We equip the seat laboratories of several car makers and their seat suppliers, where people still sit down by hand to wear seats out. We want a floor-mounted robot arm that carries a padded human form and sits it into car seats, and we ask for offers on these needs.

1. Volume: about 100 arms a year under one frame contract, with few kinds of spare part.
2. Reach 2.7 m from the centre of the base to the wrist, with seats placed anywhere on a full circle. Payload 210 kg at the tool flange, which follows ISO 9409-1-160-6-M10.
3. The form comes in over the seat's bolster, sits, twists and rises as a person does. It does 25,000 sittings in three weeks, day and night.
4. The form copies an adult's thighs, hips and back: 400 to 500 mm across the hips, at most 650 mm long and 850 mm tall. Its distance from the arm can be set by hand over at least 130 mm.
5. It presses with 1,000 N on the cushion and 500 N on the backrest. All forces and moments on the form are measured, undisturbed by the arm's own cables.
6. It returns to a taught point within 1 mm.
7. It stands on our floor plates, with eight M24 anchors at (±375, ±265) and (±265, ±375) mm. Our trucks lift it on tines of 100 x 40 mm; total mass at most 1,250 kg.
8. Supply is 400 V three-phase from a separate cabinet. If power fails, the arm holds its pose.
9. Some tests use damp clothing: joints, motors and electronics to IP65.
10. Price aim: 90,000 euros with the form, without the cabinet.
11. The maker is a machine builder with a foundry close by. It can cut and harden gears, but has no gear grinder.

---

**What a sitting asks of the arm**

25,000 sittings in 21 days leave 73 s for each, so speed is easy and steady running is the real demand. The form must take any place and any attitude: three directions and three angles, hence six axes. A gantry could do it, but to serve a full circle at 2.7 m its beams would span 5.4 m. A plain press needs less, but can't come in over a bolster or twist. I choose a jointed arm.

The shoulder lies 350 mm out from the vertical axis and 675 mm up. The link arm is 1,150 mm long, and the forearm 1,200 mm with a drop of 41. Axis 2 stops 5° above the flat, where the link arm reaches 1,145.6 mm out. Stretched, that gives 350 + 1,145.6 + 1,200.7 = 2,696 mm to the wrist centre. The flange stands 240 mm further out.

**Holding 210 kg at full stretch**

I estimate 170 kg for the link arm, 220 for the forearm and 100 for the wrist. With the payload at the flange, axis 2 must hold about 11.3 kN m when the arm lies flat. Held by a motor alone, that needs twice the drive of any other axis, and a third size of motor. A balancer is cheaper.

A coil spring loses. It would have to pull 23 kN upright and 31 kN at the end of 254 mm of travel, so it would store about 15 kJ, which takes near 80 kg of spring steel at 700 N/mm². I use a hydraulic cylinder with two 0.75 l gas accumulators. Its bore is 55 and its rod 36 mm, so oil acts on 1,358 mm². At 230 bar it pulls 31 kN on a lever of 205 mm: 6.4 kN m. The motor keeps 4.9 of its rated 6.8.

The flat arm isn't the worst pose, though. With the link upright and the forearm laid back over the column, the load is 4.6 kN m and the cylinder adds 1.0 the wrong way. That is 5.6, and 6.1 if the payload's centre lies 240 mm ahead of the flange. No sitting goes there, but a reducer of 241:1 would give 5.7 and miss it. So reducer 2 has 285:1: 28 x 285 x 0.85 = 6.8 kN m, for 15 % less speed. That leaves a tenth for error in the estimated masses.

**Six drives from two motors**

Spares and price both ask for few kinds. Axes 1 to 3 share a 28 N m motor, the wrist axes an 11 N m one; motor 6 alone has its sockets at the rear, to pass the forearm's mouth. Bought cycloidal reducers bring the tilting bearings with them. At 85 % efficiency:

- Axis 1: 28 x 220 gives 5.2 kN m, and the reducer is rated 5.0. Gravity asks nothing. The stretched inertia is about 3,300 kg m², so the peak of 11 kN m reaches 123°/s in 0.65 s.
- Axis 2: 28 x 285 gives 6.8, against 6.1.
- Axis 3: 28 x 231 gives 5.5, against 4.6, or 5.1 with the payload's centre 240 mm ahead of the flange. 221:1 would leave only 0.1 there.
- Axes 4 and 5: 11 x 160 gives 1.5, rated 1.4. The payload at 240 mm asks 0.5, or 1.0 with its centre as far out again.
- Axis 6: 11 x 121 gives 1.1, rated 1.0. The twist of 500 N at the edge of the back, 205 mm out, asks 0.1.

Every motor has a brake that closes without current. On axis 2 it holds 70 x 285 = 20.0 kN m, against 11.3 even without the cylinder.

We can't grind gear teeth, so our own spur gears run only ahead of the reducers. On axis 1 each hobbed tooth is 0.12 mm thin. The 0.24 mm of play in a pair is divided by the reducer: on axis 1, 0.24 / 132 / 55 x 2,700 is 0.09 mm at the wrist. The mitre gears are bought ground.

**A slim wrist, with its motors elsewhere**

The forearm's bore is 212 mm, and a wrist motor is 126 mm square. One fits inside and two abreast don't. So motor 6 sits in the forearm on the back of the wrist, and motors 4 and 5 stand on the rear face, where they also balance a little. Each drives through a 34 x 2 mm tube. The price is access: motor 6 comes out only with the wrist.

**Turning past the full circle**

A fixed stop post of 52 mm and a dog 48 mm wide, meeting 303 mm from the axis, would cost 9.5° on each side and leave 341°. So the post slides 88 mm either way in a slot, and the dog drags it along. The axis runs ±185°, and the post meets a polyurethane pad at 187°.

**Castings, and where the weight goes**

At 100 a year a sand pattern pays and a die doesn't. Weldments would need many bent shells and stress relief for the same hollow shapes. Base, column, link arm, neck and swing housing are ductile iron. The forearm is aluminium A356 with 12 mm walls, since its weight loads axes 2 and 3. At 560 mm from axis 3 its tube sees about 2.4 kN m, or 5 N/mm², so stiffness governs. The cores need draft and wide openings, and all seats carry machining stock.

The base has two slots 52 mm high and at least 110 wide for the tines.

**The form, and what the sensor may feel**

A six-component sensor of 3,600 N and 700 N m sits between flange and form. 1,000 N at the rear edge of the seat shell, 318 mm off centre, is 318 N m. With 500 N at the outermost edge of the back as well, the moment comes to about 410 N m, just over the 400 of a sensor 156 mm wide. This one is 190 mm wide, costs more and resolves less. The adapter is 230 mm wide, so that the hose bracket clears the sensor by 3 mm. The sensor's hose ends on the adapter above it, so that its pull goes into the arm. A slack 6 mm lead still runs on to the sensor's box on the column below.

Below the sensor, two 30 mm rods slide in an aluminium column over 150 mm. Clamp screws lock them, and nuts on a threaded rod bear the load, so that the sitting force doesn't rest on friction. The form is foam on two vacuum-formed ABS shells, each on a 10 mm plate, under a sewn cover. Two steel stays carry the back: 500 N at 340 mm is 85 N m in each, and 100 N/mm² beside a screw hole. At the back shell's upper edge, 555 mm up, it makes 163, where S355 yields at 355; the fatigue life is still to be worked out.

**Leads, assembly and service**

Everything enters by one panel at the rear of the base and rises through an 80 mm sleeve in axis 1. A 40 mm hose follows the link arm to a tray on the forearm. The leads of motor 6 run in a tube between the two drive shafts.

Turntable, link arm with its reducer, forearm and wrist are built as groups and then joined in that order. The swing housing follows, then sensor and form. The outer five motors come off with four screws each. Each takes its brake along, so the arm is held by other means meanwhile, with the form off. For motors 2 and 3 the arm is stretched out flat, and a 1 t sling, which is to come with it but isn't in the model yet, hangs the forearm from a crane 700 mm ahead of axis 3. For motor 2 the cylinder's oil is let out first, since its 6.4 kN m could lift the bare arm, whose weight makes 6.0. Then the arm can only sink into the sling, with 6.0 / 1.85 = 3.2 kN. For motors 4 and 5 the wrist hangs down, where it can only sway a little. Each gear room has a filler and a drain, and three gauge cartridges each find a known angle of one main axis.

**Check against the brief**

- Volume: met; sand casting suits 100 a year. Few kinds of spare: met only in part, with two sizes of motor but six different reducers. I ask the buyer whether six will do, since sharing them would make some joints heavier.
- Reach 2,696 mm, 2.7 m in round figures, and a full circle: met, with 370° of turn.
- Payload 210 kg: met by estimate. With its centre at the flange's face, axis 2 has 1.2 kN m to spare with the forearm laid back, and axis 3 has 0.9. With its centre 240 mm further out, 0.7 and 0.4 are left; the parts are to be weighed, and if axis 3 then falls short, it needs a larger reducer with a higher ratio. The flange has the standard's six M10 threads on a 160 mm circle; its 198 mm rim is to be compared with the standard.
- Motion: met by six axes. 25,000 sittings: time is ample; the life of foam and cover is to be tested.
- Form: met, 446 mm across the hips, about 575 long, 755 tall, set over 150 mm.
- Forces: the sensor's range is met, with 1,118 of 3,600 N. With both at their outermost edges together, the moment comes to about 410 of the sensor's 700 N m. The back shell's give is to be tested. That no cable disturbs the sensor isn't shown: the pull of its own lead is to be tested, and if the lead pulls, the box must move up to the adapter.
- Return within 1 mm: to be tested, once the reducers' lost motion is added up; one arc minute in axis 1 makes 0.8 mm.
- Anchors and tines: met, with eight 26 mm holes at the places given, and slots that pass 100 x 40 mm. Mass: about 1,100 kg of the 1,250 allowed, by estimate, to be weighed.
- 400 V, and holding without power: met.
- IP65: joints, motors and board are sealed for it; to be tested. For the force sensor and its box it is still to be shown. The backs of the panel's connectors stand in the open base and miss it: they need a sealed cover with cable glands, and panel and hatch a new layout, since the board's cover leaves only 6 mm beside the motor connector. The form and the hollows of the castings are open.
- Price: not costed; that must be done before an offer. Shared motors, bought reducers, unground spur gears and sand castings serve it.

Three weak spots remain. The end pads and buffers of axes 1, 2, 3 and 5 take a run-in at hand speed only; at full speed the controller must stop the arm. I give it safety-rated limits of angle and speed that brake the arm with its motors first, and only then cut the power and close the holding brakes. If a motor fails to brake, they do so after a set time all the same. Stretched out at 123°/s, axis 1 needs 0.65 s and 40° to stop; the braking distances of the other axes are to be worked out, and may slow the arm near its ends. The screws of the axis 5 carrier hold 8 x 55 kN x 0.15 x 47 mm = 3.1 kN m by friction, against a peak of 3.0, so spring pins stand in reserve: 4 x 35 kN x 47 mm = 6.6 kN m. On axis 6 it is 2.4 against 2.2, with two pins for another 3.9. The first castings should be sectioned or X-rayed.

Open points, not yet in the model that follows:

- Its release waits for the braking distances, the connector cover, the sling and the stays' fatigue life.
- It waits too for the buyer's answer on the reducers, since sharing them would change the castings.

design.py (build123d, millimetres) builds the pieces and their assembly, and ends with product, the parts list, where each made piece names the folder of its shop programs. Its other words: bodies: what moves as one, the first standing still; joins: how the copies of a body hold; joints: a tree, each at 0 in the pose drawn; holds_by: the pair that keeps a setting, or hand, or load; flexible: thin and springy; stops: copies that meet at the end of a range; loops: pins that close a linkage; couples: gears, screws, belts and cables; cables: drawn only; order: each copy with the way it comes from, and how far; show: about six seconds of the product at work; stands: false if it is held, hung or bolted down; mounted: what a wall, door or bench holds; yearly: how many are made in a year; spec: the ratings, loads, sizes and flows of such a product; drives: what moves each axis; tools: tool points with their payload. Part 1 of 6:

FILE: design.py
"""Six-axis seat-testing robot: a 2.7 m arm with a force sensor and a padded form of seat and back.

Each link has a frame of its own, on its axis: X forward, Y to the robot's left, Z up.
"""

import functools
import math
from bisect import bisect
from itertools import accumulate
from typing import NamedTuple

from build123d import *


# ---------------------------------------------------------------- kinds of size


class Seat(NamedTuple):
    """A round milled recess or face, cut from the side `way`, from `top` down to `floor`."""
    name: str
    way: str
    floor: float
    top: float
    d: float
    at: tuple = (0, 0)
    island: float = 0  # a spigot that stays standing
    fit: bool = False  # the wall is finished to H7 (a spigot to h7), and has a lead-in at `top`


class Flat(NamedTuple):
    """A milled face or pocket with round corners."""
    name: str
    way: str
    floor: float
    top: float
    size: tuple
    at: tuple = (0, 0)
    r: float = 11
    turn: float = 0


class Holes(NamedTuple):
    """Holes that start at `top`: "drill", "tap", "ream", or "flat" for counterbores and spot faces."""
    name: str
    way: str
    top: float
    spots: list
    d: float
    depth: float
    kind: str = "drill"
    pitch: float = 0


class Key(NamedTuple):
    """A parallel key to DIN 6885 A, and the depth of its ways."""
    wide: float
    high: float
    long: float
    in_shaft: float
    in_hub: float


class Bearing(NamedTuple):
    bore: float
    outside: float
    wide: float


class Gear(NamedTuple):
    module: float
    teeth: int
    wide: float
    bore: float = 0

    @property
    def pitch(self):
        return self.module * self.teeth

    @property
    def tip(self):
        return self.module * (self.teeth + 2)


class SplineEnd(NamedTuple):
    step: tuple  # diameter, from, to
    neck: tuple
    teeth: tuple  # the spline, and where it starts


class Connector(NamedTuple):
    """A round motor connector: its angled socket, and its cable plug."""
    thread: float  # of the coupling nut
    pitch: float
    stem: float  # the thread that holds the socket in the motor
    body: float
    high: float  # of the plug's axis above the motor
    shoulder: float  # from the socket's axis to the plug
    nut: float
    long: float


class Circlip(NamedTuple):
    """To DIN 471, and its groove."""
    shaft: float
    groove: float
    thick: float
    wide: float  # at its crown


class Reducer(NamedTuple):
    """A cycloidal reducer with its own main bearings. case: (diameter, from, to) along its axis."""
    axis: str
    case: list
    pins: float
    hub: float
    ends: tuple
    bore: float
    ratio: float
    sealed: int  # the end of the case that faces the open: 0 or -1


class Motor(NamedTuple):
    flange: float
    spigot: float
    circle: float
    screw: float
    flats: float
    corners: float
    stator: float
    rotor: float
    stack: tuple  # of the laminations: from, to
    winding: float  # its heads, beyond the stack
    brake: float  # the room for it
    tie: tuple
    tie_screw: float
    shaft: tuple  # diameters: output, collar, rotor seat, brake seat
    out: float
    front: Bearing
    rear: Bearing
    seal: float
    power: Connector
    sockets: tuple  # on the rear shield's side: power and brake; resolver


def circle(d, angles, at=(0, 0)):
    """Spots on a circle."""
    return [(at[0] + d / 2 * math.cos(math.radians(a)), at[1] + d / 2 * math.sin(math.radians(a))) for a in angles]


def spread(count, first=0.0):
    return [first + 360 / count * k for k in range(count)]


def grid(u, v, at=(0, 0)):
    return [(at[0] + a * u, at[1] + b * v) for a, b in ((1, 1), (-1, 1), (-1, -1), (1, -1))]


def oblong(u0, u1, v0, v1, r=0):
    return [(u0, v0, r), (u1, v0, r), (u1, v1, r), (u0, v1, r)]


# ---------------------------------------------------------------- axes

SHOULDER = (350, 675)  # axis 2: out from axis 1, above the floor
LINK_LENGTH = 1150
FOREARM_LENGTH, FOREARM_DROP = 1200, 41
FLANGE_OUT = 240
POSE = {"A1": 0, "A2": -90, "A3": 98, "A4": 0, "A5": 82, "A6": 13}
RANGE = {"A1": (-185, 185), "A2": (-140, -5), "A3": (-120, 155), "A4": (-350, 350), "A5": (-125, 125), "A6": (-350, 350)}

# ---------------------------------------------------------------- standard parts and fits

PITCH = {3: 0.5, 4: 0.7, 5: 0.8, 6: 1, 8: 1.25, 10: 1.5, 12: 1.75, 16: 2}
CLEAR = {3: 3.4, 4: 4.5, 5: 5.5, 6: 6.6, 8: 9, 10: 11, 12: 13.5, 16: 17.5}
HEAD = {3: 5.5, 4: 7, 5: 8.5, 6: 10, 8: 13, 10: 16, 12: 18, 16: 24}
SOCKET = {3: 2.5, 4: 3, 5: 4, 6: 5, 8: 6, 10: 8, 12: 10, 16: 14}
COUNTERBORE = {5: 10, 6: 11, 8: 15, 10: 18, 12: 20, 16: 26}
POINT = 118  # of a twist drill
CLAMP_HOLE, CLAMP_SINK = 8, (18, 6)  # holes that bolt the large castings to the machine's table
LEAD, SEAT_LEAD = 0.5, 0.8  # lead-in chamfers on turned pieces and milled seats
PRESS, LIGHT_PRESS, TIGHT = 0.04, 0.03, 0.011  # on the shaft: press fits, the lighter under small hubs; m5 under bearing rings
SLIP, SEAT_N7, GLUE_LINE = 0.04, 0.015, 0.1  # the play of a pilot, a sliding hub or a bonded seat; how much smaller a tight bore is
RACEWAY = 0.005  # off a shaft that needles run on: h5
STOCK = 3  # machining stock on castings
DRAFT = 1.5
BACKLASH = 0.12
KEY_10, KEY_5, LOW_KEY = Key(10, 8, 45, 5, 3.3), Key(5, 5, 14, 3, 2.3), Key(10, 6, 22, 3.7, 2.4)  # the low form, DIN 6885-3, is for hollow shafts
SPLINE, SPLINE_NECK, SPLINE_BORE, SPLINE_PLAY = Gear(1, 17, 10), (14, 14), 16, 0.03  # involute; the neck, in which the hob runs out; the play on each flank
CLIP_20, CLIP_15 = Circlip(20, 19, 1.2, 2.6), Circlip(15, 14.3, 1, 2.2)
M23, M40, COUPLING_THREAD = Connector(23, 1, 16, 26, 22, 18, 27, 62), Connector(40, 1.5, 25, 42, 33, 26, 46, 88), 12
B6002, B6004, B6205 = Bearing(15, 32, 9), Bearing(20, 42, 12), Bearing(25, 52, 15)
B6207, B6208, B61908 = Bearing(35, 72, 17), Bearing(40, 80, 18), Bearing(40, 62, 12)
B22208, HK2016, AXK2035 = Bearing(40, 80, 23), Bearing(20, 26, 16), Bearing(20, 35, 4)
BUFFER, SMALL_BUFFER, BUFFER_STUD = (50, 28), (40, 30), (10, 16)
PLUG_THREAD, PLUG_LONG, FINE = 16, 10, 1.5  # oil plugs, sockets, valve and gauge: M16 x 1.5
CARTRIDGE_THREAD, CARTRIDGE_LONG, GAUGE_PIN, GAUGE_GAP = 12, 10, 4, 2  # mastering: the probe pushes the cartridge's pin across the gap, and finds the bottom of a notch on the next link
GAUGE_NOTCH, GAUGE_SLOT, GAUGE_HOLE = 6, 6, 8  # the wrist's axes are at zero when a key lies in two slots, or a pin in two holes

# ---------------------------------------------------------------- bought servomotors: flange at z = 0, shaft toward +z

MAIN = Motor(190, 180, 215, 12, 176, 192, 164, 114, (-134, -40), 12, 140, (77, 42), 8, (32, 44, 40, 30), 58, B6207, B6205, 52, M40, ((20, -176), (-26, -188)))
HAND = Motor(126, 110, 145, 8, 126, 130, 104, 60, (-128, -50), 19, 88, (47, 34), 6, (SPLINE.tip, 32, 28, 24), 30, B6205, B6004, 40, M23, ((16, -168), (-16, -188)))
SPIGOT_HIGH, FLANGE_BACK, TUBE_BACK, SHIELD_BACK, CAP_BACK, BOSS_BACK = 4, -20, -155, -200, -222, -228
FRONT_SEAT, ROTOR_WINDOWS, ROTOR_WINDOW = -25, circle(72, spread(8, 22.5)), 20  # inside the motors
SHIELD_LIP, BRAKE_FLOOR, BRAKE_FACE, RESOLVER = -150, -181, -162, (-220, -207)
RESOLVER_D, RESOLVER_BORE, RESOLVER_SHOULDER, TIE_SEAT, SEAL_WIDE = 52, 12, 16, -208, 7
BRAKE_GAP, BRAKE_HUB, TIE_LONG = 0.3, 18, 200
AXIAL_SOCKETS, STRAIGHT_HIGH = [(45, 0), (-45, 0)], 10  # motor 6 is plugged from behind, so that it passes the forearm's mouth
MOTOR_KEY_AT, SHAFT_SHOULDER = 33, SPIGOT_HIGH + 2


def motor_spots(m, turn=0.0, at=(0, 0)):
    return circle(m.circle, spread(4, 45 + turn), at)


# ---------------------------------------------------------------- base and axis 1 (from the floor)

FOOT, FOOT_PAD, FOOT_TOP, PLATE = 830, 215, 32, (10, 26)  # the foot, with its fork slots and connector panel
ANCHORS = grid(375, 265) + grid(265, 375)  # M24 on a 920 circle
BASE_WALL, BASE_TOP, BASE_DECK = 15, 262, 230
CONE = [(305, PLATE[1]), (208, 215), (200, BASE_TOP + STOCK)]
FORK_RAIL = ((130, 362, 345, PLATE[1] - 2), (85, 228, 205, 208))  # x0, x1, half width, height: foot and top
FORK_SLOT = [(124, 118, 6), (266, 118, 6), (234, 170, 6), (124, 170, 6)]  # for tines of 100 x 40
TOWER, TOWER_TOP, STOP_BLOCK, STOP_TOP = (-388, -170, 128), 248, -342, 304
PANEL_X, PANEL, PANEL_Z, PANEL_THICK, HATCH = -381, (224, 196), 131, 4, (176, 156)
PANEL_SCREWS = grid(100, 86, (0, PANEL_Z))
POWER_INLET, POWER_CUTOUT, DATA_INLETS, DATA_THREAD = (0, 105), (112, 36), [(24, 69), (62, 69)], 20  # the motor connector is of size 24 B
INLET_SCREWS = grid(65, 16, POWER_INLET)
EARTH_AT, EARTH_BOLT, BOND_AT = (-50, 68), (8, 35), (-84, 0)  # the earth stud on the panel, and the base's own earth screw under its deck
LUG, TOOTHED_WASHER, WASHER, EARTH_NUT = 2, 0.8, 1.6, 6.8  # their thicknesses
BOARD, BOARD_Z, BOARD_THICK, STANDOFF = (150, 66), 167, 1.6, (4.2, 12)  # the resolver converter
BOARD_HOLES = grid(BOARD[0] / 2 - 4, BOARD[1] / 2 - 4)
RESOLVER_SOCKETS, DATA_SOCKET, SOCKET_TALL = [(-55 + 22 * k, 24) for k in range(6)], (46, -21), 7
LID, LID_WALL, LID_TOP, GASKET, GASKET_SQUEEZE = (160, 76), 3, 38, (5, 3), 1  # the board's cover, from the panel's outside
ENTRIES, ENTRY_THREAD, ENTRY_HIGH = [*RESOLVER_SOCKETS, DATA_SOCKET], 12, 22
A1 = Reducer("Z", [(376, 268, 343), (416, 343, 362), (376, 362, 372)], 350, 320, (256, 376), 112, 55, 0)
A1_CARRIER_SCREWS, A1_CASE_SCREWS = circle(250, spread(12, 15)), circle(396, spread(24, 7.5))
RING_D, RING_Z, RING_RECESS = 490, (301, 380), 422
RING_SCREWS = circle(456, spread(18, 10))
DOG_SCREWS, PLAIN_RING_SCREWS = RING_SCREWS[-3:] + RING_SCREWS[:3], RING_SCREWS[3:-3]
NOTCHES, NOTCH_WIDE, NOTCH_ROOT, NOTCH_TOP = 18, 32, 216, 337
DOG_THICK, DOG_R, DOG_SPAN, DOG_NOSE = 25, (208, RING_D / 2), 56, (334, 24)  # an arc under six of the ring's screws; its nose: reach and half width
STOP_PLATE, STOP_PLATE_THICK, STOP_SCREWS = oblong(-378, -250, -178, 178, 24), 20, [(-360, 48 * k) for k in range(-2, 3)]
DRAG_X, DRAG_D, DRAG_NECK, DRAG_TRAVEL, DRAG_LOW = -303, 52, 38, 88, 274  # the trailing stop lets axis 1 pass 180, and meets its buffers at 187
STOP_PAD = 50  # a polyurethane disc at each end of the slot
STOP_PADS = [(DRAG_X, side * (DRAG_TRAVEL + (DRAG_NECK + STOP_PAD) / 2)) for side in (-1, 1)]
GAUGE_BLOCK, GAUGE_BLOCK_X, GAUGE_HIGH = (14, 48, 44), -258, 32  # holds the cartridge of axis 1 behind the notched ring
GAUGE_BLOCK_SCREWS = [(GAUGE_BLOCK_X, side * 16) for side in (1, -1)]
A1_DRAIN_AT = (0, 84)  # under the deck, reached through the hatch or a fork slot
A1_WHEEL, A1_PINION, A1_GEAR_Z = Gear(3, 88, 25, 104), Gear(3, 22, 32, MAIN.shaft[0]), 408
A1_MOTOR_AT, DECK = circle(A1_WHEEL.pitch + A1_PINION.pitch, [160])[0], 465
A1_GEAR_FLANGE, A1_GEAR_SCREWS, A1_GEAR_WEB = (150, 12), circle(128, spread(8)), 16  # the centre gear is screwed to the reducer's input
SLEEVE_D, SLEEVE_BORE, SLEEVE_FLANGE, SLEEVE_LOW, SLEEVE_SCREWS = 90, 80, (116, 8), 236, circle(104, spread(4, 45))  # guards the cables in axis 1
SLEEVE_SEAL = (110, 12)  # keeps the oil of axis 1 out of the base

# ---------------------------------------------------------------- rotating column and axis 2

COLUMN_WALL, HOOD_FACE, HOOD_BACK, HOOD_EDGE = 14, 10, 26, 8
TURNTABLE = [(0, 372), (213, 372), (215, 377), (RING_D / 2, 377), (RING_D / 2 - 1, 424, 40), (198, DECK + STOCK, 50), (0, DECK + STOCK)]
GEAR_ROOM, GEAR_ROOM_TOP = 408, 445
MOTOR_PAD = [(385, -205, -25, 112), (430, -257, -46, 158), (DECK + STOCK, -256, -45, 157)]  # height, rear x, y0, y1
# rows: x, lowest z, highest z, outer y, fullness
HOOD = [(-150, 360, 500, 170, 3.5), (-95, 345, 590, 212, 4), (-20, 335, 680, 238, 4.5), (60, 335, 755, 246, 4.5), (150, 362, 820, 240, 4.5),
        (250, 398, 868, 218, 4.5), (350, 432, 881, 188, 5), (430, 470, 865, 163, 5), (490, 520, 826, 143, 5), (530, 570, 776, 127, 5),
        (547, 614, 734, 112, 5), (555, 655, 695, 84, 4)]
HOOD_SKEW = 0.14
WINDOW = [(12, 4, 166), (-52, -22, 132)]  # round the motor of axis 2: circles from the axis
WELL = oblong(-330, 76, -64, 172, 40)
CROWN_PAD, CROWN_PAD_Y = oblong(325, 385, 858, 890, 4), (HOOD_FACE + 6, 92)
PLATE_PAD, PLATE_PAD_Y = oblong(72, 148, 616, 672, 6), (212, 238)  # for the rating plate
HOOD_HOLES, HOOD_HOLE_SEAT = [(46, 600), (72, 600)], 230  # for accessories
# The tail, a rib that bears the counterbalance, from the side (x, z, radius) and from above (x, y, radius).
TAIL_SIDE, TAIL_EDGE = [(-470, 690, 0), (-470, 575, 0), (-345, 480, 150), (-235, 420, 150), (160, 410, 0), (160, 730, 0), (85, 800, 24), (-70, 700, 500)], 9
TAIL_PLAN = [(-480, -178, 0), (-340, -166, 400), (50, -96, 110), (158, 22, 0), (112, 22, 0), (28, -64, 60), (-340, -128, 400), (-480, -132, 0)]
PIVOT, PIVOT_D, PIVOT_FACE, PIVOT_BACK = (-444, 631), 138, -222, -124
TAIL_HOLDER, TAIL_HOLDER_SEAT, TAIL_HOLDER_TURN, STUD = (-345, -146), 494, 62, (30, 14)  # the hose hangs under the tail; its stud: length, and depth in the iron
FRONT_STOP, REAR_STOP, STOP_Y = oblong(170, 332, 412, 470, 12), [(146, 749, 6), (100, 787, 6), (62, 742, 14), (112, 700, 14)], -58
A2_GAUGE_R, A2_MASTERED, GAUGE_FINGER = 202, -20, (40, -119)  # the angle at which axis 2 is mastered; the finger that bears its notch: diameter and tip
A2 = Reducer("Y", [(322, -123, -113), (376, -113, -46), (322, -46, -4)], 304, 280, (-122, 12), 50, 285, -1)
A2_END_WALL = -127
A2_FACE, A2_MOTOR_FACE, A2_BOSS = 6, 36, 316
A2_CARRIER_ANGLES = [q + a for q in spread(4) for a in (-20, 0, 20)]
A2_CARRIER_CIRCLE, A2_CASE_CIRCLE = 236, 348
A2_CASE_SCREWS = circle(A2_CASE_CIRCLE, spread(36, 5))
SEGMENT_SCREWS, OPEN_A2_SCREWS = A2_CASE_SCREWS[:10], A2_CASE_SCREWS[10:]
SEGMENT_FACE, SEGMENT_MID, SEGMENT_R, SEGMENT_SPAN = -16, -31, (163, 210), (0, 100)
HORN_R, HORN_D, HORN_LONG, HORN_FACES = 232, 62, 105, (-2, -40)

# ---------------------------------------------------------------- link arm (from axis 2) and counterbalance

LINK_WALL, LINK_EDGE, LINK_INNER_EDGE, CORE_EDGE = 14, 28, 11, 10
HUB_D, HUB_FACE, ELBOW_D = 380, -110, 330
# Seen along axis 2, its flanks run from the hub's circle through a waist to the elbow's: arcs (x, z, radius), a negative radius is a hollow.
LINK_SIDE = [(0, 0, HUB_D / 2), (-700, 60, 892), (2030, 750, -1900), (0, LINK_LENGTH, ELBOW_D / 2), (-2025, 735, -1900), (300, 20, 490)]
# Seen from the front, its outer face sweeps out of the hub, and its inner face into it: corners (y, z, radius).
LINK_OUTER = [(-310, 1400, 0), (-310, 1130, 1000), (-322, 830, 4000), (-348, 470, 3000), (-363, 200, 900), (-338, 34, 64), (-246, 0, 70), (-196, -100, 300), (-146, -230, 0)]
LINK_INNER = [(HUB_FACE, -230, 0), (HUB_FACE, 184, 30), (-150, 246, 130), (-175, 480, 1500), (-175, 1400, 0)]
HUB_DISH = (312, -214)  # diameter and floor
ARCH, ARCH_FLOOR, CABLE_PORT = (0, -62, 158), -232, (20, -290, 72)
EYE_AT, EYE_LUG, EYE_PIN, EYE_SLOT, EYE_FACE, EYE_BACK = (-215, 20), 116, 30, (-288, -236), -338, -168
EYE_ROOT = (-146, 140, 30)  # the cheeks of the eye run up into the flank
BALANCE_Y, EYE_BUSH, ROD_SEAL_SQUEEZE = -262, (36, 46), 0.6
EYE_PIN_PLAY, EYE_PIN_HEAD, EYE_PIN_SCREWS = 0.04, (58, 6), circle(44, (90, 270))
ELBOW_WINDOW, ELBOW_FACE, ELBOW_SEAT, ELBOW_BOSS = 250, -172, -200, 280  # the way to the carrier screws
LINK_HORN, LUG_Y = [(-140, 90, 10), (-140, 232, 10), (-250, 236, 36), (-246, 165, 30), (-195, 95, 20)], (-186, -216)
ELBOW_STOP_R, ELBOW_STOP_ANGLE, ELBOW_STOP_D, ELBOW_STOP_TIP = (205, 239), 262, 40, -138  # the lug that the buffers meet; its outer end bears the notch of axis 3
CROWN_LUG, GAUGE_ANGLE, GAUGE_LUG_Y = (0, LINK_LENGTH + 160), -45, (-170, -123)
GAUGE_LUG = circle(2 * A2_GAUGE_R, [GAUGE_ANGLE])[0]
A2_DRAIN_AT, A2_DRAIN_FACE = (0, -138), -190
CORE_HOLE, CORE_HOLE_D = (0, 752), 40  # in the link's inner face
BARREL_D, BARREL_BORE, BARREL, EYE_WIDE = 66, 55, (72, 394), 70  # the piston has 32 to spare at the end of the range, more than the buffer can give
ROD_D, ROD_THREAD, ROD_PITCH, PISTON, ROD_END = 36, 24, 2, (80, 108), (85, 36)  # piston and threads
BLOCK, BRIDGE, BLOCK_HALF, BLOCK_WIDE, BRIDGE_HALF, PORT_X = (332, 428), 380, 46, 80, 120, 401
BLOCK_STEP = (22, 24)  # at the ends of its inner side: floor and length
GLAND_BORE, BARREL_MOUTH = 58, (57, 4)  # the piston's seal passes the ports without touching, and enters the barrel on a taper
PISTON_SEAL, GUIDE_BAND = (45, 8), (52, 9.7)  # their grooves: diameter and width
GAUGE_AT, FILLER_AT = (PORT_X, 70), (PORT_X, -70)  # on the block's inner and outer side
BOTTLE_D, BOTTLE_AT, BOTTLE, BOTTLE_THREAD = 125, 100, (182, 347), 18
GLAND_NOSE, GLAND_FLANGE, GLAND_SCREWS = (407, 452), (92, 10), circle(76, spread(4, 45))
ROD_SEAL_D, ROD_SEAL_WIDE, WIPER_WIDE = 46, 8, 5
BALANCE_LENGTH = math.hypot(SHOULDER[0] + EYE_AT[0] - PIVOT[0], SHOULDER[1] + EYE_AT[1] - PIVOT[1])
BALANCE_TILT = math.degrees(math.asin((SHOULDER[1] + EYE_AT[1] - PIVOT[1]) / BALANCE_LENGTH))

# ---------------------------------------------------------------- forearm (from axis 3)

ARM_WALL, ARM_BACK, ARM_FRONT, WRIST_D, ARM_STOCK = 12, -195, 764, 236, 5.5
# rows: x, lowest z, highest z, half width, fullness
ARM_ROWS = [(ARM_BACK - ARM_STOCK, -207, 150, 98, 6), (-100, -203, 160, 100, 5.5), (0, -196, 164, 104, 5), (140, -185, 141, 112, 3.6), (240, -176, 116, 116, 2.8),
            (400, -164, 93, 117, 2.3), (560, -159, 80, 118, 2.1), (700, -159, 77, 118, 2.05), (ARM_FRONT + ARM_STOCK, -159, 77, 118, 2.05)]
# Its core is a bevelled box that runs into a tube. rows: x, lowest z, highest z, half width, bevel
ARM_CORE = [(-172, -189, 132, 80, 34), (-100, -189, 146, 85, 39), (0, -182, 150, 88, 42), (140, -170, 126, 94, 50), (240, -160, 100, 97, 55), (460, -139, 62, 94, 58)]
ARM_TUBE = (120, 260)  # the run of its taper
A3 = Reducer("Y", [(280, -166, -140), (330, -140, -105), (284, -105, -74)], 264, 240, (-178, -70), 50, 231, 0)
A3_CASE_SCREWS, A3_CARRIER_CIRCLE = circle(307, spread(20, 9)), 184
A3_BOSS, A3_FLOOR, A3_WALL, A3_SEAL = 338, -66, -50, 62
A3_MOTOR_FACE, A3_MOTOR_TURN = 93, -16
ARM_TOP, TRAY_PADS = 172, [(-192, -146, -66, 72, 100), (186, 232, -116, 30, 20)]  # x0, x1, y0, y1, lowest z
TRAY_SCREWS = [(-169, -42), (-169, 48), (209, -92), (209, 6)]
TRAY = [(-196, -62, 10), (150, -62, 30), (190, -115, 20), (400, -140, 15), (436, -140, 15), (436, -100, 15), (250, 20, 40), (150, 152, 15), (110, 152, 15), (80, 68, 30), (-196, 68, 10)]
TRAY_THICK = 4
ARM_HOLES, ARM_HOLE_SEAT, ARM_HOLE_BOSS = [(330, -FOREARM_DROP), (445, -FOREARM_DROP)], 112, (24, 90)  # for accessories
TRAY_LARGE_HOLDERS = [(355, -95, 90), (130, 135, 175)]  # x, y and the hose's heading; the main hose is held well forward, so that it follows axis 3
TRAY_HOLDER = (414, -118, -42)  # for the sensor's hose, whose free loop follows the wrist
BUFFER_PAD, BUFFER_PAD_Y = [(172, -55 - STOCK, 7), (236, -55 - STOCK, 10), (206, 105 + STOCK, 10), (138, 105 + STOCK, 7), (173, 35, 60)], -171
ELBOW_BUFFERS = [("+Z", 105, (168, -149)), ("-Z", -55, (198, -149))]
BUFFER_PAD_ROOM = [(186, -40, 8), (216, -40, 8), (192, 88, 8), (168, 88, 8), (187, 35, 30)]
ARM_LUG_ROOM, ARM_LUG_DUCT = [(38, -174, 6), (48, -216, 10), (88, -216, 10), (114, -160, 6)], [(44, -176, 4), (104, -176, 4), (114, -146, 4), (44, -166, 4)]
ARM_LUG, ARM_LUG_Y = [(15, -150, 9), (42, -247, 12), (92, -247, 12), (135, -150, 9)], (-133, -45)

# ---------------------------------------------------------------- wrist (from its centre)

ROOT_BACK, ROOT_WALL = ARM_FRONT - FOREARM_LENGTH, -385
A4 = Reducer("X", [(190, -326, -312), (WRIST_D, -312, -277), (192, -277, -246)], 178, 160, (-322, -240), 62, 41, -1)
WRIST_SCREWS = circle(212, [side + a for side in (0, 180) for a in range(-63, 64, 18)])
WRIST_DOWELS, DOWEL = circle(212, (0, 180)), (8, 20)
DIAMOND_LAND, DIAMOND_WIDE, DIAMOND_SHANK = 1.6, 7, (6, 9)  # the second of them is a shouldered diamond pin, after DIN 6321 C
ROOT_SCREWS, ROOT_OIL_AT, ROOT_OIL_SEAT = WRIST_DOWELS, (-335, -31), 110  # two screws keep root and reducer together when the wrist is taken off
HAND_PINION, A4_WHEEL, A5_PINION, A5_WHEEL = Gear(2, 17, 20), Gear(2, 66, 18, 56), Gear(2, 27, 28), Gear(2, 56, 26, 38)
SHAFT_OFF = (HAND_PINION.pitch + A4_WHEEL.pitch) / 2
A4_WHEEL_X, A5_WHEEL_X, PINION_SHOULDER, PINION_SEAL = -348, -377, ROOT_BACK - 4, 35
A4_GEAR_FLANGE, A4_GEAR_SCREWS, A4_GEAR_WEB = (88, 7), circle(72, spread(6)), 10
COUPLING, COUPLING_LONG, END_PLAY = 34, 48, 0.5
DRIVE_TUBE_BORE, SHAFT_D = 30, B6004.bore
SHAFT_ENDS = (ARM_BACK - FOREARM_LENGTH + SHAFT_SHOULDER + END_PLAY, PINION_SHOULDER - END_PLAY)
SHAFT_LONG = SHAFT_ENDS[1] - SHAFT_ENDS[0] - COUPLING_LONG
NECK_FLANGE, NECK_BACK, NECK_SEAT, NECK_SCREWS = 184, -244, -222, circle(140, spread(14, 0))
# rows: x, half height, half width, fullness
NECK_ROWS = [(-230, 60, 60, 2), (-195, 57, 56, 2.1), (-160, 53, 50, 2.3), (-120, 50, 45, 2.7), (-70, 49, 44, 3), (-10, 49, 44, 3)]
NECK_BORE, NECK_SHOULDER, HEAD_D, HEAD_RIGHT, HEAD_BORE = 69, -162, 120, -46, 68
TUBE_BORE, TUBE_FRONT = 22, -36
LARGE_BEVEL, SMALL_BEVEL = Gear(2.5, 25, 11, 38), Gear(2.5, 16, 10, 15)  # the small gear passes inside the teeth of the large one
LARGE_HUB, TUBE_HUB, SMALL_HUB = (50, 58), (50, 78), (34, 35)  # of the bevel gears: diameter, and its back from the apex
A5 = Reducer("Y", [(170, 60, 72), (216, 72, 126)], 156, 136, (56, 124), 40, 77, 0)
A5_CARRIER_CIRCLE, A5_CASE_CIRCLE = 94, 196
A5_CASE_SCREWS, A5_CARRIER_SCREWS, A5_SCREW_SEAT = circle(A5_CASE_CIRCLE, [*range(60, 217, 12), 300]), circle(A5_CARRIER_CIRCLE, spread(8, 22.5)), 110
A5_WINDOWS = circle(A5_CARRIER_CIRCLE, spread(8, 22.5 + POSE["A5"]))
CARRIER_DOWEL, A5_DOWELS, A6_DOWELS = (10, 20), circle(A5_CARRIER_CIRCLE, spread(4)), circle(112, (0, 180))  # they share the torque with the screws' friction
SPRING_PIN_WALL, SPRING_PIN_SLOT = 2, 1.5  # the pilots centre the carriers, so these dowels are spring pins, which give where two holes are out of line
A5_GAUGE_AT = (-73, 18)
DRUM_Y, DRUM_SEAT, DRUM_BEVEL, CHEEK_Y, CHEEK_EDGE = (56.5, 131), 57, 12, (-108, -49), 18
DRUM, DRUM_STEP = [(0, 0, WRIST_D / 2), (128, -74, 22), (128, 74, 22)], (84, 1)  # a seam runs round it: level and height
COVER_TOP, COVER_SCREWS, COVER_SEAT = 160, circle(A5_CASE_CIRCLE, spread(4)), 140
CROSS_GEAR, IDLER, CROSS_X = Gear(2, 30, 18, 15), Gear(2, 26, 18, B6002.outside - SEAT_N7), 100  # the three shafts are bored in one holding
IDLER_AT, IDLER_SHANK = (CROSS_X / 2, math.sqrt((CROSS_GEAR.pitch + IDLER.pitch) ** 2 - CROSS_X**2) / 2), 15
CHEEK = [(-29, 0, 59), (40, 125, 200), (CROSS_X, 0, 66), (40, -125, 200)]
CHEEK_FLOOR, OVAL_THICK = -72, 13
OVAL_SCREWS = [(x, side * z) for x, z in ((-56, 36), (0, 60), (76, 60), (141, 39)) for side in (1, -1)]
TRUNNION, TRUNNION_SCREWS = [(B61908.bore, 34, 46), (45, 46, 55), (70, 55, 72), (92, 72, 78)], circle(81, spread(4, 45))
SUPPORT_SEAL, SUPPORT_END = 58, 54  # the oil seal on the right of axis 5, and the end of the sleeve that holds it behind the support bearing
CROSS_SHAFT, CROSS_GEAR_Y = (16, 103), 85
WEDGE = [(62, 0, 25), (119, -66, 10), (150, -66, 0), (150, 66, 0), (119, 66, 10)]
NOSE = [(0, 115), (60, 115), (103, 148, 6), (103, 172), (0, 172)]
WRIST_PAD, WRIST_PAD_AT, A5_STOP = (30, 14), (-95, 49.5), 126  # a polyurethane disc in each flank of the wedge; where it meets the neck (x, half height), and at what angle
A6 = Reducer("X", [(160, 152, 166), (206, 166, 192), (168, 192, 205)], 148, 132, (149, 212), 30, 121, -1)
A6_CASE_SCREWS, A6_CARRIER_SCREWS = circle(184, spread(18, 10)), circle(72, spread(8, 22.5))
FLANGE_D, FLANGE_BACK_X, FLANGE_PILOT = 198, 208, (100, 8)  # ISO 9409-1-160-6-M10, with five more holes between
FLANGE_HOLES = circle(160, spread(12))
FLANGE_PIN, TOOL_SCREWS = FLANGE_HOLES[:1], FLANGE_HOLES[1::2]

# ---------------------------------------------------------------- tool (from the flange's face; z toward the wrist, x toward the form's back)

ADAPTER_D, ADAPTER_LOW, SENSOR_D, SENSOR_LOW, SENSOR_PILOT = 230, -28, 190, -84, 40
SENSOR_SCREWS, POST_SCREWS = circle(124, spread(6, 30)), grid(22, 20)
POST, POST_LOW, POST_END, POST_GUIDE, POST_WALL, POST_COVER = (180, 94), -372, 22, 70, 22, 6
POST_COVER_SCREWS, POST_WINDOW = [(x, z) for x in (-79, 79) for z in (-110, -210, -310)], oblong(-21, 21, -130, -108, 3)
BOX, BOX_Z = (80, 30, 160), -214
BOX_SCREWS = grid(30, 68, (0, BOX_Z))
GUIDE_D, GUIDE_LONG, GUIDE_PLAY, GUIDE_SPOTS, GUIDE_STROKE = 30, 255, 0.05, [(45, 0), (-45, 0)], 150  # two rods set how far the form stands from the sensor
CLAMP_SCREW, CLAMP_SPOTS = (10, 35), [(x, POST_LOW + POST_GUIDE - 16) for x, _ in GUIDE_SPOTS]  # they lock the rods
STOP_ROD, STOP_ROD_DEEP, STOP_NUT = (10, 270), 20, 8.4  # between the rods; its nuts are run up to the column at each setting, and bear the load
FOOT_BLOCK, GUIDE_SEAT, FOOT_SCREWS = (156, 90, 50), 15, grid(66, 33)
FOOT_BLOCK_TOP = POST_LOW - STOP_NUT
FOOT_BLOCK_LOW = FOOT_BLOCK_TOP - FOOT_BLOCK[2]
SIDE_SEAM, HIP_SEAM, LAP = 245, -376, -332  # where the panels of the cover meet: an x, and two heights
# The form's skin is drawn out toward these rows: height, front, rear, half width, and the fullness of the section in front and behind (0.55 is an ellipse).
FORM_ROWS = {
    "seat": [(-503, 205, 275, 40, 0.56, 0.56), (-498, 100, 308, 105, 0.62, 0.58), (-480, -100, 338, 170, 0.8, 0.6), (-432, -172, 364, 207, 0.88, 0.64), (-394, -175, 374, 220, 0.88, 0.67), (HIP_SEAM, -176, 386, 223, 0.88, 0.7)],
    "hips": [(HIP_SEAM, -176, 386, 223, 0.88, 0.7), (-358, -175, 385, 222, 0.88, 0.7), (-341, -170, 378, 222, 0.86, 0.7), (LAP, -134, 370, 220, 0.8, 0.7)],
    "back": [(LAP, 124, 370, 220, 0.8, 0.7), (-323, 130, 362, 218, 0.8, 0.7), (-294, 154, 360, 207, 0.77, 0.68), (-252, 160, 408, 190, 0.76, 0.6), (-170, 160, 388, 193, 0.76, 0.67), (-85, 156, 378, 212, 0.76, 0.72),
             (-25, 150, 364, 248, 0.8, 0.72), (45, 160, 348, 272, 0.82, 0.66), (122, 192, 332, 284, 0.82, 0.64), (168, 202, 318, 236, 0.76, 0.68), (207, 206, 300, 132, 0.7, 0.68), (246, 212, 282, 52, 0.64, 0.62),
             (252, 234, 258, 14, 0.56, 0.56)],
}
CLOTH, SHELL, SHELL_EDGE, SHELL_DRAFT, FORM_PLATE = 2, 4, 16, 3, 10
SEAT_PAN = [(-104, -82, 50), (100, -150, 150), (318, -150, 80), (318, 150, 80), (100, 150, 150), (-104, 82, 50)]
BACK_PAN, BACK_PAN_FLOOR = [(-140, -305, 50), (140, -305, 50), (205, 125, 70), (-205, 125, 70)], 305
STAY_Y, STAY_WIDE, STAY_THICK, STAY_BEND, STAY_FOOT, STAY_LEG = 70, 60, 10, 20, 130, 400
STAY_X, STAY_FOOT_SCREWS, STAY_LEG_SCREWS = SIDE_SEAM - FORM_PLATE, (65, 115), (190, 375)
HOSE_D, HOLDER_HIGH = 22, 34
BRACKET, BRACKET_THICK, BRACKET_SCREWS = oblong(-30, 30, -166, -98, 8), 5, [(-20, -106), (20, -106)]  # the hose ends on the adapter, so that the sensor doesn't feel it
FITTING_AT, FITTING_THREAD, FITTING_HIGH = (0, -138), 25, 42
LARGE_HOSE_D, LARGE_HOLDER_HIGH, HOLDER_WIDE = 40, 55, 28

# ---------------------------------------------------------------- features

AXES = {"X": ((1, 0, 0), (0, 1, 0), (0, 0, 1)), "Y": ((0, 1, 0), (1, 0, 0), (0, 0, 1)), "Z": ((0, 0, 1), (1, 0, 0), (0, 1, 0))}
CUT = Mode.SUBTRACT


def sign(way):
    return -1 if way[0] == "-" else 1


def point(way, level, spot=(0, 0)):
    """The point at `level` along an axis. Spots are (y, z) on X, (x, z) on Y and (x, y) on Z."""
    n, u, v = map(Vector, AXES[way[-1]])
    return n * level + u * spot[0] + v * spot[1]


def facing(way, level=0.0, spot=(0, 0)):
    n, u, _ = map(Vector, AXES[way[-1]])
    return Plane(point(way, level, spot), u, n * sign(way))


def place(way, level=0.0, spot=(0, 0), turn=0.0):
    return facing(way, level, spot).location * Rot(0, 0, turn)


def cornered(points):
    """A closed outline as (start, middle of the arc or None, end). A corner's third number is its radius, or its chamfer if negative."""
    turns = []
    for k, (u, v, *size) in enumerate(points):
        here, size = Vector(u, v), size[0] if size else 0
        back, on = ((Vector(*points[i % len(points)][:2]) - here).normalized() for i in (k - 1, k + 1))
        half = math.radians(back.get_angle(on)) / 2
        run = size / math.tan(half) if size > 0 else -size
        middle = here + (back + on).normalized() * (size / math.sin(half) - size) if size > 0 else None
        turns.append((here + back * run, middle, here + on * run))
    return joined(turns)


def lobed(circles):
    """The outline that runs anticlockwise round circles (u, v, radius), on their tangents; a negative radius is a hollow."""
    normals = []
    for (u, v, r), (u1, v1, r1) in zip(circles, circles[1:] + circles[:1]):
        normals.append(math.atan2(v1 - v, u1 - u) - math.acos(max(-1, min(1, (r - r1) / math.hypot(u1 - u, v1 - v)))))
    turns = []
    for (u, v, r), a, b in zip(circles, normals[-1:] + normals, normals):
        sweep = (b - a) % math.tau if r > 0 else -((a - b) % math.tau)
        turns.append(tuple(Vector(u + r * math.cos(t), v + r * math.sin(t)) for t in (a, a + sweep / 2, b)))
    return joined(turns)


def joined(turns):
    path = [step for turn, after in zip(turns, turns[1:] + turns[:1]) for step in (turn, (turn[2], None, after[0]))]
    return [step for step in path if (step[0] - step[2]).length > 1e-6]


def grown(circles, by):
    return [(u, v, r + by) for u, v, r in circles]


def inset(points, by):
    """An anticlockwise outline, moved inward."""
    out = []
    for k, (u, v, r) in enumerate(points):
        here = Vector(u, v)
        a, b = (here - Vector(*points[k - 1][:2])).normalized(), (Vector(*points[(k + 1) % len(points)][:2]) - here).normalized()
        moved = here + Vector(-a.Y - b.Y, a.X + b.X) * (by / (1 + a.dot(b)))
        out.append((moved.X, moved.Y, max(r - math.copysign(1, a.cross(b).Z) * by, 1) if r else 0))
    return out


def wire(path, to):
    return Wire([Edge.make_line(to(a), to(b)) if m is None else Edge.make_three_point_arc(to(a), to(m), to(b)) for a, m, b in path])


def sketch(path, way="Z", level=0.0):
    return Face(wire(path, lambda p: point(way, level, (p.X, p.Y))))


def spun(points, way="Z", at=(0, 0)):
    """The solid of a (radius, level) profile."""
    face = Face(wire(cornered(points), lambda p: point(way, p.Y, (at[0] - p.X * 0.6, at[1] - p.X * 0.8))))
    return Solid.revolve(face, 360, Axis(point(way, 0, at), AXES[way[-1]][0]))


def spin(points, way="Z", at=(0, 0), mode=Mode.ADD):
    add(spun(points, way, at), mode=mode, clean=False)


def slab(path, way, start, end, mode=Mode.ADD):
    extrude(sketch(path, way, start), abs(end - start), point(way, math.copysign(1, end - start)), mode=mode, clean=False)


def tapered(way, *levels):
    """The solid through (outline, level) pairs, with straight sides."""
    return Solid.make_loft([sketch(path, way, level).outer_wire() for path, level in levels], ruled=True)


def slope(length):
    return abs(length) * math.tan(math.radians(DRAFT))


def rounded(solid, way, level, r):
    """With a round edge on its face at that level."""
    return solid.fillet(r, solid.edges().filter_by_position(getattr(Axis, way), level - 0.01, level + 0.01)) if r else solid


def drafted(points, way, start, end, edge=0):
    """A cast pad that narrows from start to end."""
    return rounded(tapered(way, (cornered(points), start), (cornered(inset(points, slope(end - start))), end)), way, end, edge)


def boss(d, way, start, end, at=(0, 0), edge=0):
    """A round cast boss, d across at its end; its edge is a radius, or a chamfer if negative."""
    return spun([(0, start), (d / 2 + slope(end - start), start), (d / 2, end, edge), (0, end)], way, at)


def ridges(way, start, end, pull, r, at=(0, 0)):
    """The room between two end faces that lie along the pull: for draft, each rises to a ridge at the parting."""
    up, rise = point(pull, r), slope(r)
    across = point(way, 1).cross(up)
    corners = [point(way, level, at) + up * k - across for level, k in ((start, 1), (start - rise, 0), (start, -1), (end, -1), (end + rise, 0), (end, 1))]
    return Solid.extrude(Face(Wire.make_polygon(corners)), across * 2)


def rod(d, way, start, end, at=(0, 0)):
    return spun([(0, start), (d / 2, start), (d / 2, end), (0, end)], way, at)


def join(*solids):
    for solid in solids:
        add(solid, clean=False)


def carve(*solids):
    for solid in solids:
        add(solid, mode=CUT, clean=False)


def stepped(outside, inside=(), lead=LEAD):
    """The profile of a turned piece from its (diameter, from, to) steps, with a lead-in on each free edge."""
    inside = inside or [(0, outside[0][1], outside[-1][2])]
    points = [(d / 2, z) for d, *ends in outside for z in ends] + [(d / 2, z) for d, *ends in inside[::-1] for z in ends[::-1]]
    out = []
    for k, (r, z) in enumerate(points):
        a, b = Vector(r, z) - Vector(*points[k - 1]), Vector(*points[(k + 1) % len(points)]) - Vector(r, z)
        out.append((r, z, -lead if r and a.cross(b).Z > 0 and min(a.length, b.length) > 1.5 * lead else 0))
    return out


def pitch_of(holes):
    return holes.pitch or PITCH[holes.d]


def drilled(holes):
    """Diameter and full depth of the drill that goes first."""
    if holes.kind == "tap":
        return round(round((holes.d - pitch_of(holes)) * 20) / 20, 2), holes.depth + 2 * pitch_of(holes)
    return (holes.d - 0.3, holes.depth + 0.5) if holes.kind == "ream" else (holes.d, holes.depth)


def flat_outline(cut, by=0.0):
    """The outline of a Flat, moved inward."""
    w, h = (size / 2 - by for size in cut.size)
    return cornered([(*circle(2 * math.hypot(w, h), [math.degrees(math.atan2(v, u)) + cut.turn], cut.at)[0], max(cut.r - by, 0)) for u, v in grid(w, h)])


def cutter(cut):
    """What one machined feature takes away."""
    s = sign(cut.way)
    if isinstance(cut, Flat):
        return [Solid.extrude(sketch(flat_outline(cut), cut.way, cut.floor), point(cut.way, cut.top - cut.floor))]
    if isinstance(cut, Seat):
        r, inner, below = cut.d / 2, cut.island / 2, cut.top - s * SEAT_LEAD
        wall = [(r, below), (r + SEAT_LEAD, cut.top)] if cut.fit and not inner else [(r, cut.top)]
        spigot = [(inner - SEAT_LEAD, cut.top), (inner, below)] if cut.fit and inner else [(inner, cut.top)]
        return [spun([(inner, cut.floor), (r, cut.floor), *wall, *spigot], cut.way, cut.at)]
    d, deep = drilled(cut)
    tip = 0 if cut.kind == "flat" else d / 2 / math.tan(math.radians(POINT / 2))
    profile = [(0, 0), (cut.d / 2, 0), (cut.d / 2, cut.depth), *([(d / 2, cut.depth), (d / 2, deep)] if d < cut.d else []), (0, deep + tip)]
    return [spun([(r, cut.top - s * z) for r, z in profile], cut.way, spot) for spot in cut.spots]


def machine(cuts):
    for cut in cuts:
        add(cutter(cut), mode=CUT, clean=False)


def clear(name, way, top, spots, size, depth):
    return Holes(name, way, top, spots, CLEAR[size], depth + 0.5)


def sunk(name, way, top, seat, spots, size, through):
    """Counterbores down to `seat`, and clearance holes on to `through`."""
    return [Holes(f"Counterbores, {name}", way, top, spots, COUNTERBORE[size], abs(top - seat), "flat"), clear(name, way, seat, spots, size, abs(seat - through))]


def clamping(way, top, bottom, spots, sunken=False):
    """Holes right through a casting; where its face is milled, the heads lie sunk."""
    return [Holes("Clamping holes", way, top, spots, CLAMP_HOLE, abs(top - bottom) + 1), *[Holes("Room for their heads", way, top, spots, CLAMP_SINK[0], CLAMP_SINK[1] + STOCK)] * sunken]


def keyseat(key, d, level):
    """The closed way for a key in a shaft along Z, on its +x side."""
    return Flat("Keyseat", "+X", d / 2 - key.in_shaft, d / 2 + 0.5, (key.wide, key.long), (0, level), key.wide / 2)


def keyway(key, bore, start, end):
    slab(cornered(oblong(0, bore / 2 + key.in_hub, -key.wide / 2, key.wide / 2)), "Z", start, end, CUT)


def tooth_half(gear, radius):
    """Half the angle that a hobbed 20 degree involute tooth fills at this radius."""
    m, r, press = gear.module, gear.pitch / 2, math.radians(20)
    root, base, half = r - 1.25 * m, r * math.cos(press), (math.pi * m / 2 - BACKLASH) / gear.pitch
    corner = math.pi * m / 4 - BACKLASH / 2 + 1.25 * m * math.tan(press)
    roll = math.acos(min(base / radius, 1))
    involute = half + math.tan(press) - press - math.tan(roll) + roll
    run = math.sqrt(max(radius**2 - root**2, 0))
    trochoid = (corner + run) / r - math.atan2(run, root)
    return min(involute, trochoid) if radius >= math.hypot(root, 1.25 * m / math.tan(press)) else trochoid


def spline_broach():
    """The corners of the broach that cuts a sleeve for the spline."""
    radii = (SPLINE_BORE / 2 - 0.1, SPLINE.pitch / 2 - 0.2, SPLINE.pitch / 2 + 0.4, SPLINE.tip / 2 + 0.2)
    flank = [(2 * r, math.degrees(tooth_half(SPLINE, r) + SPLINE_PLAY / r)) for r in radii]
    return [circle(d, [middle + side * half])[0] for middle in spread(SPLINE.teeth) for side in (-1, 1) for d, half in flank[::-side]]


def clip_groove(clip, face, side):
    """For a circlip that lies on that side of a face: diameter, from, to."""
    return (clip.groove, *sorted((face, face + side * (clip.thick + 0.1))))

def gauge_notch(way, face, at):
    """A drill's point."""
    return Holes("Gauge notch", way, face + sign(way), [at], GAUGE_NOTCH, 1.5)


def cartridge_holes(way, seat, at, through):
    return [Holes("Gauge cartridge", way, seat, [at], CARTRIDGE_THREAD, 14, "tap"), Holes("Way for its pin", way, seat - sign(way) * 17, [at], 8, abs(seat - through) - 16)]


def accessory_holes(top, seat, spots, depth):
    """On the robot's left side."""
    return [Holes("Seats for accessories", "+Y", top, spots, 14, top - seat, "flat"), Holes("Accessory screws", "+Y", seat, spots, 8, depth, "tap")]


def gauge_slot(r, deep, start, end):
    """Along the rim of a flange about X, on its +y side."""
    return Flat("Gauge slot", "+Y", r - deep, r + 1, (end - start, GAUGE_SLOT), ((start + end) / 2, 0), GAUGE_SLOT / 2)


def oil_port(name, way, top, seat, at, depth, d=26):
    return [Holes(f"Seat, {name}", way, top, [at], d, abs(top - seat), "flat"), Holes(name.capitalize(), way, seat, [at], PLUG_THREAD, depth, "tap", FINE)]


def teeth(gear):
    """The outline of hobbed teeth, the first on +x; each flank is three arcs."""
    m, flank = gear.module, functools.partial(tooth_half, gear)
    root = gear.pitch / 2 - 1.25 * m
    radii = [root + 2.25 * m * share for share in (0, 0.03, 0.1, 0.2, 0.36, 0.68, 1)]
    edges = []
    for k in range(gear.teeth):
        at = lambda radius, angle: Vector(radius * math.cos(angle + math.tau * k / gear.teeth), radius * math.sin(angle + math.tau * k / gear.teeth))
        up, down = [at(q, -flank(q)) for q in radii], [at(q, flank(q)) for q in radii[::-1]]
        spots = [*up, at(radii[-1], 0), *down, at(root, math.pi / gear.teeth), at(root, math.tau / gear.teeth - flank(root))]
        edges += [Edge.make_three_point_arc(*spots[i:i + 3]) for i in range(0, len(spots) - 1, 2)]
    return Face(Wire(edges))


def meshed(driver, gear, follower, mate, touch):
    """The follower's place, turned so that a gap meets the driver's tooth at the point `touch`."""
    phase = lambda where, g: math.degrees(math.atan2(*tuple((where.inverse() * Pos(touch)).position)[1::-1])) * g.teeth / 360
    return follower * Rot(0, 0, (phase(driver, gear) + phase(follower, mate) - 0.5) % 1 * 360 / mate.teeth)


# ---------------------------------------------------------------- sculpted bodies


def outline_at(x, y0, y1, z0, z1, n, mid, lean_by, rim, skew):
    """The outline across X: y0 to y1 wide at height mid, z0 to z1 high; n is its fullness above and below. With a rim, it ends square at that level."""
    y, half, edges = (y0 + y1) / 2, (y1 - y0) / 2, []
    for high, power in zip((z1 - mid, z0 - mid), n):
        lean = min(lean_by * abs(high), 0.6 * half)
        turns = [k * math.pi / 400 for k in range(401)]
        rise = [abs(math.sin(t)) ** (2 / power) if 0 < k < 400 else 0 for k, t in enumerate(turns)]
        across = [math.copysign(abs(math.cos(t)) ** (2 / power), math.cos(t)) for t in turns]
        fine = [(y + (half - lean * r) * c, mid + high * r * (1 + skew * c)) for c, r in zip(across, rise)]
        run = [0, *accumulate(math.dist(a, b) for a, b in zip(fine, fine[1:]))]
        spots = [(bisect(run, s := run[-1] * k / 12) - 1, s) for k in range(1, 12)]
        points = [fine[0], *([a + (b - a) * (s - run[i]) / (run[i + 1] - run[i]) for a, b in zip(fine[i], fine[i + 1])] for i, s in spots), fine[-1]]
        ways = [Vector(0, -lean, way * high).normalized() * (run[-1] / 12) for way in (1, -1)]
        edges.append(Edge.make_spline([Vector(x, *p) for p in points], ways, parameters=list(range(13)), scale=False))
    skirt = [] if rim is None else [(x, y0, mid), (x, y0, rim), (x, y1, rim), (x, y1, mid)]
    return Wire([edges[0], *map(Edge.make_line, skirt, skirt[1:])] if skirt else edges)


def closing(row, depth, how):
    """Rows that close an end over depth: a "dome", a barrel about "y" or "z", or "flat" with a round edge."""
    x, y0, y1, z0, z1, n, mid = row
    y, out = (y0 + y1) / 2, []
    for f in (0.12, 0.2, 0.3, 0.4, 0.5, 0.6, 0.7, 0.8, 0.87, 0.93, 0.97, 0.99, 1):
        fy, fz = {"dome": (f, f), "y": (1, f), "z": (f, 1 - (1 - f) ** 4 * 1.3), "flat": (1, 1)}[how]
        edge = abs(depth) * (1 - f) * (how == "flat")
        out.append((x + depth * (1 - math.sqrt(1 - f * f)), y + (y0 - y) * fy + edge, y + (y1 - y) * fy - edge, mid + (z0 - mid) * fz + edge, mid + (z1 - mid) * fz - edge, n, mid))
    return out


def even(rows):
    """Rows at even steps, on curves that pass through the given ones and never overshoot them."""
    flat = [(*r[:5], *(r[5] if isinstance(r[5], tuple) else (r[5], r[5])), r[6]) for r in rows]
    steps = [math.hypot(b[0] - a[0], max(abs(v - u) for u, v in zip(a[1:5], b[1:5]))) for a, b in zip(flat, flat[1:])]
    rates = [[(v - u) / h for u, v in zip(a, b)] for a, b, h in zip(flat, flat[1:], steps)]
    slopes = [rates[0], *([2 * p * q / (p + q) if p * q > 0 else 0 for p, q in zip(a, b)] for a, b in zip(rates, rates[1:])), rates[-1]]
    out, count = [], min(max(round(sum(steps) / 20), 16), 48)
    for i in range(count):
        s, k = i * sum(steps) / (count - 1), 0
        while k < len(steps) - 1 and s > steps[k]:
            s, k = s - steps[k], k + 1
        t, h = s / steps[k], steps[k]
        r = [(1 + 2 * t) * (1 - t) ** 2 * a + t * (1 - t) ** 2 * h * p + t * t * (3 - 2 * t) * b + t * t * (t - 1) * h * q for a, b, p, q in zip(flat[k], flat[k + 1], slopes[k], slopes[k + 1])]
        out.append((*r[:5], (r[5], r[6]), r[7]))
    return out


def laid(rows, wall=0.0, start=None, end=None):
    if wall:
        rate = lambda k, i: (rows[min(k + 1, len(rows) - 1)][i] - rows[max(k - 1, 0)][i]) / (rows[min(k + 1, len(rows) - 1)][0] - rows[max(k - 1, 0)][0])
        rows = [(r[0], *(r[i] + wall * math.hypot(1, rate(k, i)) * (1 if i % 2 else -1) for i in range(1, 5)), *r[5:]) for k, r in enumerate(rows)]
    for way, how in ((1, start), (-1, end)):
        first, rest = (rows[0], rows[1:]) if way > 0 else (rows[-1], rows[-2::-1])
        first = (first[0] + way * wall * bool(how), *first[1:])
        rows = ((closing(first, way * max(how[0] - wall, 8), how[1]) if how else [first]) + rest)[::way]
    return even(rows)


def sculpted(rows, wall=0.0, start=None, end=None, skew=0.0, draft=DRAFT, at=Plane.XY):
    """A smooth solid along X through rows (x, y0, y1, z0, z1, fullness, parting), or the room inside its wall."""
    rows = laid(rows, wall, start, end)
    near = [(rows[max(k - 1, 0)], rows[min(k + 1, len(rows) - 1)]) for k in range(len(rows))]
    steep = [min(math.hypot(1, max(abs(b[1] - a[1]), abs(b[2] - a[2])) / (b[0] - a[0])), 4) for a, b in near]
    return Solid.make_loft([at * outline_at(*r, s * math.tan(math.radians(draft)), None, skew) for r, s in zip(rows, steep)])


def block(x, y, z):
    return Solid.make_box(x[1] - x[0], y[1] - y[0], z[1] - z[0], Plane((x[0], y[0], z[0])))


TOWARD_LEFT, TOWARD_RIGHT = Plane((0, 0, 0), (1, 0, 0), (0, 1, 0)), Plane((0, 0, 0), (1, 0, 0), (0, -1, 0))

# ---------------------------------------------------------------- base frame


def base_bell(wall=0):
    """Cone, fork rails and connector tower; with a wall, the room under them."""
    low, lid = (-5, BASE_DECK - STOCK) if wall else (PLATE[1] - 2, BASE_TOP + STOCK)
    (r0, z0), (r1, z1), (r2, _) = CONE
    solids = [spun([(0, low), (r0 - wall + slope(z0 + 6 - low), low), (r0 - wall, z0 + 6), (r1 - wall, z1, 0 if wall else 30), (r2 - wall + 5 * bool(wall), lid), (0, lid)])]
    for side in (1, -1):
        (foot, z0), (top, z1) = [(inset(oblong(*sorted((side * x0, side * x1)), -half, half, 45), wall), z) for x0, x1, half, z in FORK_RAIL]
        skirt = [(cornered(inset(foot, -1)), low)] if wall else []
        solids.append(rounded(tapered("Z", *skirt, (cornered(foot), z0), (cornered(top), z1 - wall)), "Z", z1, 0 if wall else 16))
    back, front, half = TOWER
    return [*solids, drafted(inset(oblong(back + 8 * bool(wall), front + 2 * wall, -half, half, 28), wall), "Z", low, TOWER_TOP - wall, 0 if wall else 12)]


def fork_slots(reach=FOOT / 2):
    return [Solid.extrude(sketch(cornered([(side * x, z, r) for x, z, r in FORK_SLOT]), "Y", -reach), Vector(0, 2 * reach, 0)) for side in (1, -1)]


def hatch(out=20):
    return Solid.extrude(sketch(cornered(oblong(-HATCH[0] / 2, HATCH[0] / 2, PANEL_Z - HATCH[1] / 2, PANEL_Z + HATCH[1] / 2, 15)), "X", PANEL_X - out), Vector(out + 26, 0, 0))


@functools.cache
def base_skin():
    half = FOOT / 2
    with BuildPart() as skin:
        join(drafted(oblong(-half, half, -half, half, 120), "Z", *PLATE), *base_bell())
        for u, v in grid(1, 1):
            pad = [(u * x, v * y, r) for x, y, r in ((half - 2, FOOT_PAD, 25), (half - 2, half - 2, 118), (FOOT_PAD, half - 2, 25), (FOOT_PAD, FOOT_PAD, 60))][:: u * v]
            join(drafted(pad, "Z", PLATE[0] + 1, -STOCK), drafted(pad, "Z", PLATE[1] - 1, FOOT_TOP + 2))
        join(drafted(oblong(TOWER[0] + 7, STOP_BLOCK + 3, 10 - TOWER[2], TOWER[2] - 10, 18), "Z", TOWER_TOP - 13, STOP_TOP + STOCK))
    return skin.part


def base_voids():
    return [*base_bell(BASE_WALL), boss(SLEEVE_D + 14, "Z", BASE_TOP + 10, BASE_DECK - 10), *fork_slots(), hatch()]


@functools.cache
def base_casting():
    with BuildPart() as casting:
        add(base_skin())
        carve(*base_voids())
    return casting.part


BASE_CLAMPS = clamping("+Z", PLATE[1], PLATE[0], grid(60, 385) + grid(150, 385))
BASE_CUTS = [
    *[Flat("Foot pad", "-Z", 0, -STOCK, (220, 220), at) for at in grid(*[(FOOT / 2 + FOOT_PAD) / 2] * 2)],
    Holes("Seats for the carrier screws", "-Z", BASE_DECK - STOCK, A1_CARRIER_SCREWS, 28, STOCK, "flat"),
    *oil_port("oil drain", "-Z", BASE_DECK - STOCK, BASE_DECK, A1_DRAIN_AT, A1.ends[0] - BASE_DECK + 3, 28),
    Flat("Bare seat for the earth lug", "-Z", BASE_DECK, BASE_DECK - STOCK, (28, 72), (BOND_AT[0], BOND_AT[1] + 22)),
    Holes("Earth screw", "-Z", BASE_DECK, [BOND_AT], 8, 16, "tap"),
    Seat("Top face", "+Z", BASE_TOP, BASE_TOP + STOCK, 412),
    Seat("Pilot for the carrier", "+Z", A1.ends[0], BASE_TOP, A1.hub, fit=True),
    Seat("Bore for the sleeve's seal", "+Z", A1.ends[0] - SLEEVE_SEAL[1], A1.ends[0], SLEEVE_SEAL[0], fit=True),
    clear("Carrier screws", "+Z", A1.ends[0], A1_CARRIER_SCREWS, 16, A1.ends[0] - BASE_DECK),
    Holes("Spot faces for the anchors", "+Z", FOOT_TOP + 6, ANCHORS, 44, 6, "flat"),
    Holes("Anchor holes", "+Z", FOOT_TOP, ANCHORS, 26, FOOT_TOP + 0.5),
    Flat("Face for the stop plate", "+Z", STOP_TOP, STOP_TOP + STOCK, (56, 260), (STOP_SCREWS[0][0], 0)),
    Holes("Stop plate screws", "+Z", STOP_TOP, STOP_SCREWS, 16, 29, "tap"),
    Flat("Face for the connector panel", "-X", PANEL_X, PANEL_X - 8, (270, PANEL[1] + 6), (0, PANEL_Z)),
    Holes("Panel screws", "-X", PANEL_X, PANEL_SCREWS, 6, 12, "tap"),
]


def make_base_frame():
    with BuildPart() as base:
        add(base_casting())
        machine(BASE_CLAMPS + BASE_CUTS)
    return base.part


# ---------------------------------------------------------------- notched ring

RING_PARTING = A1.case[1][1] + STOCK
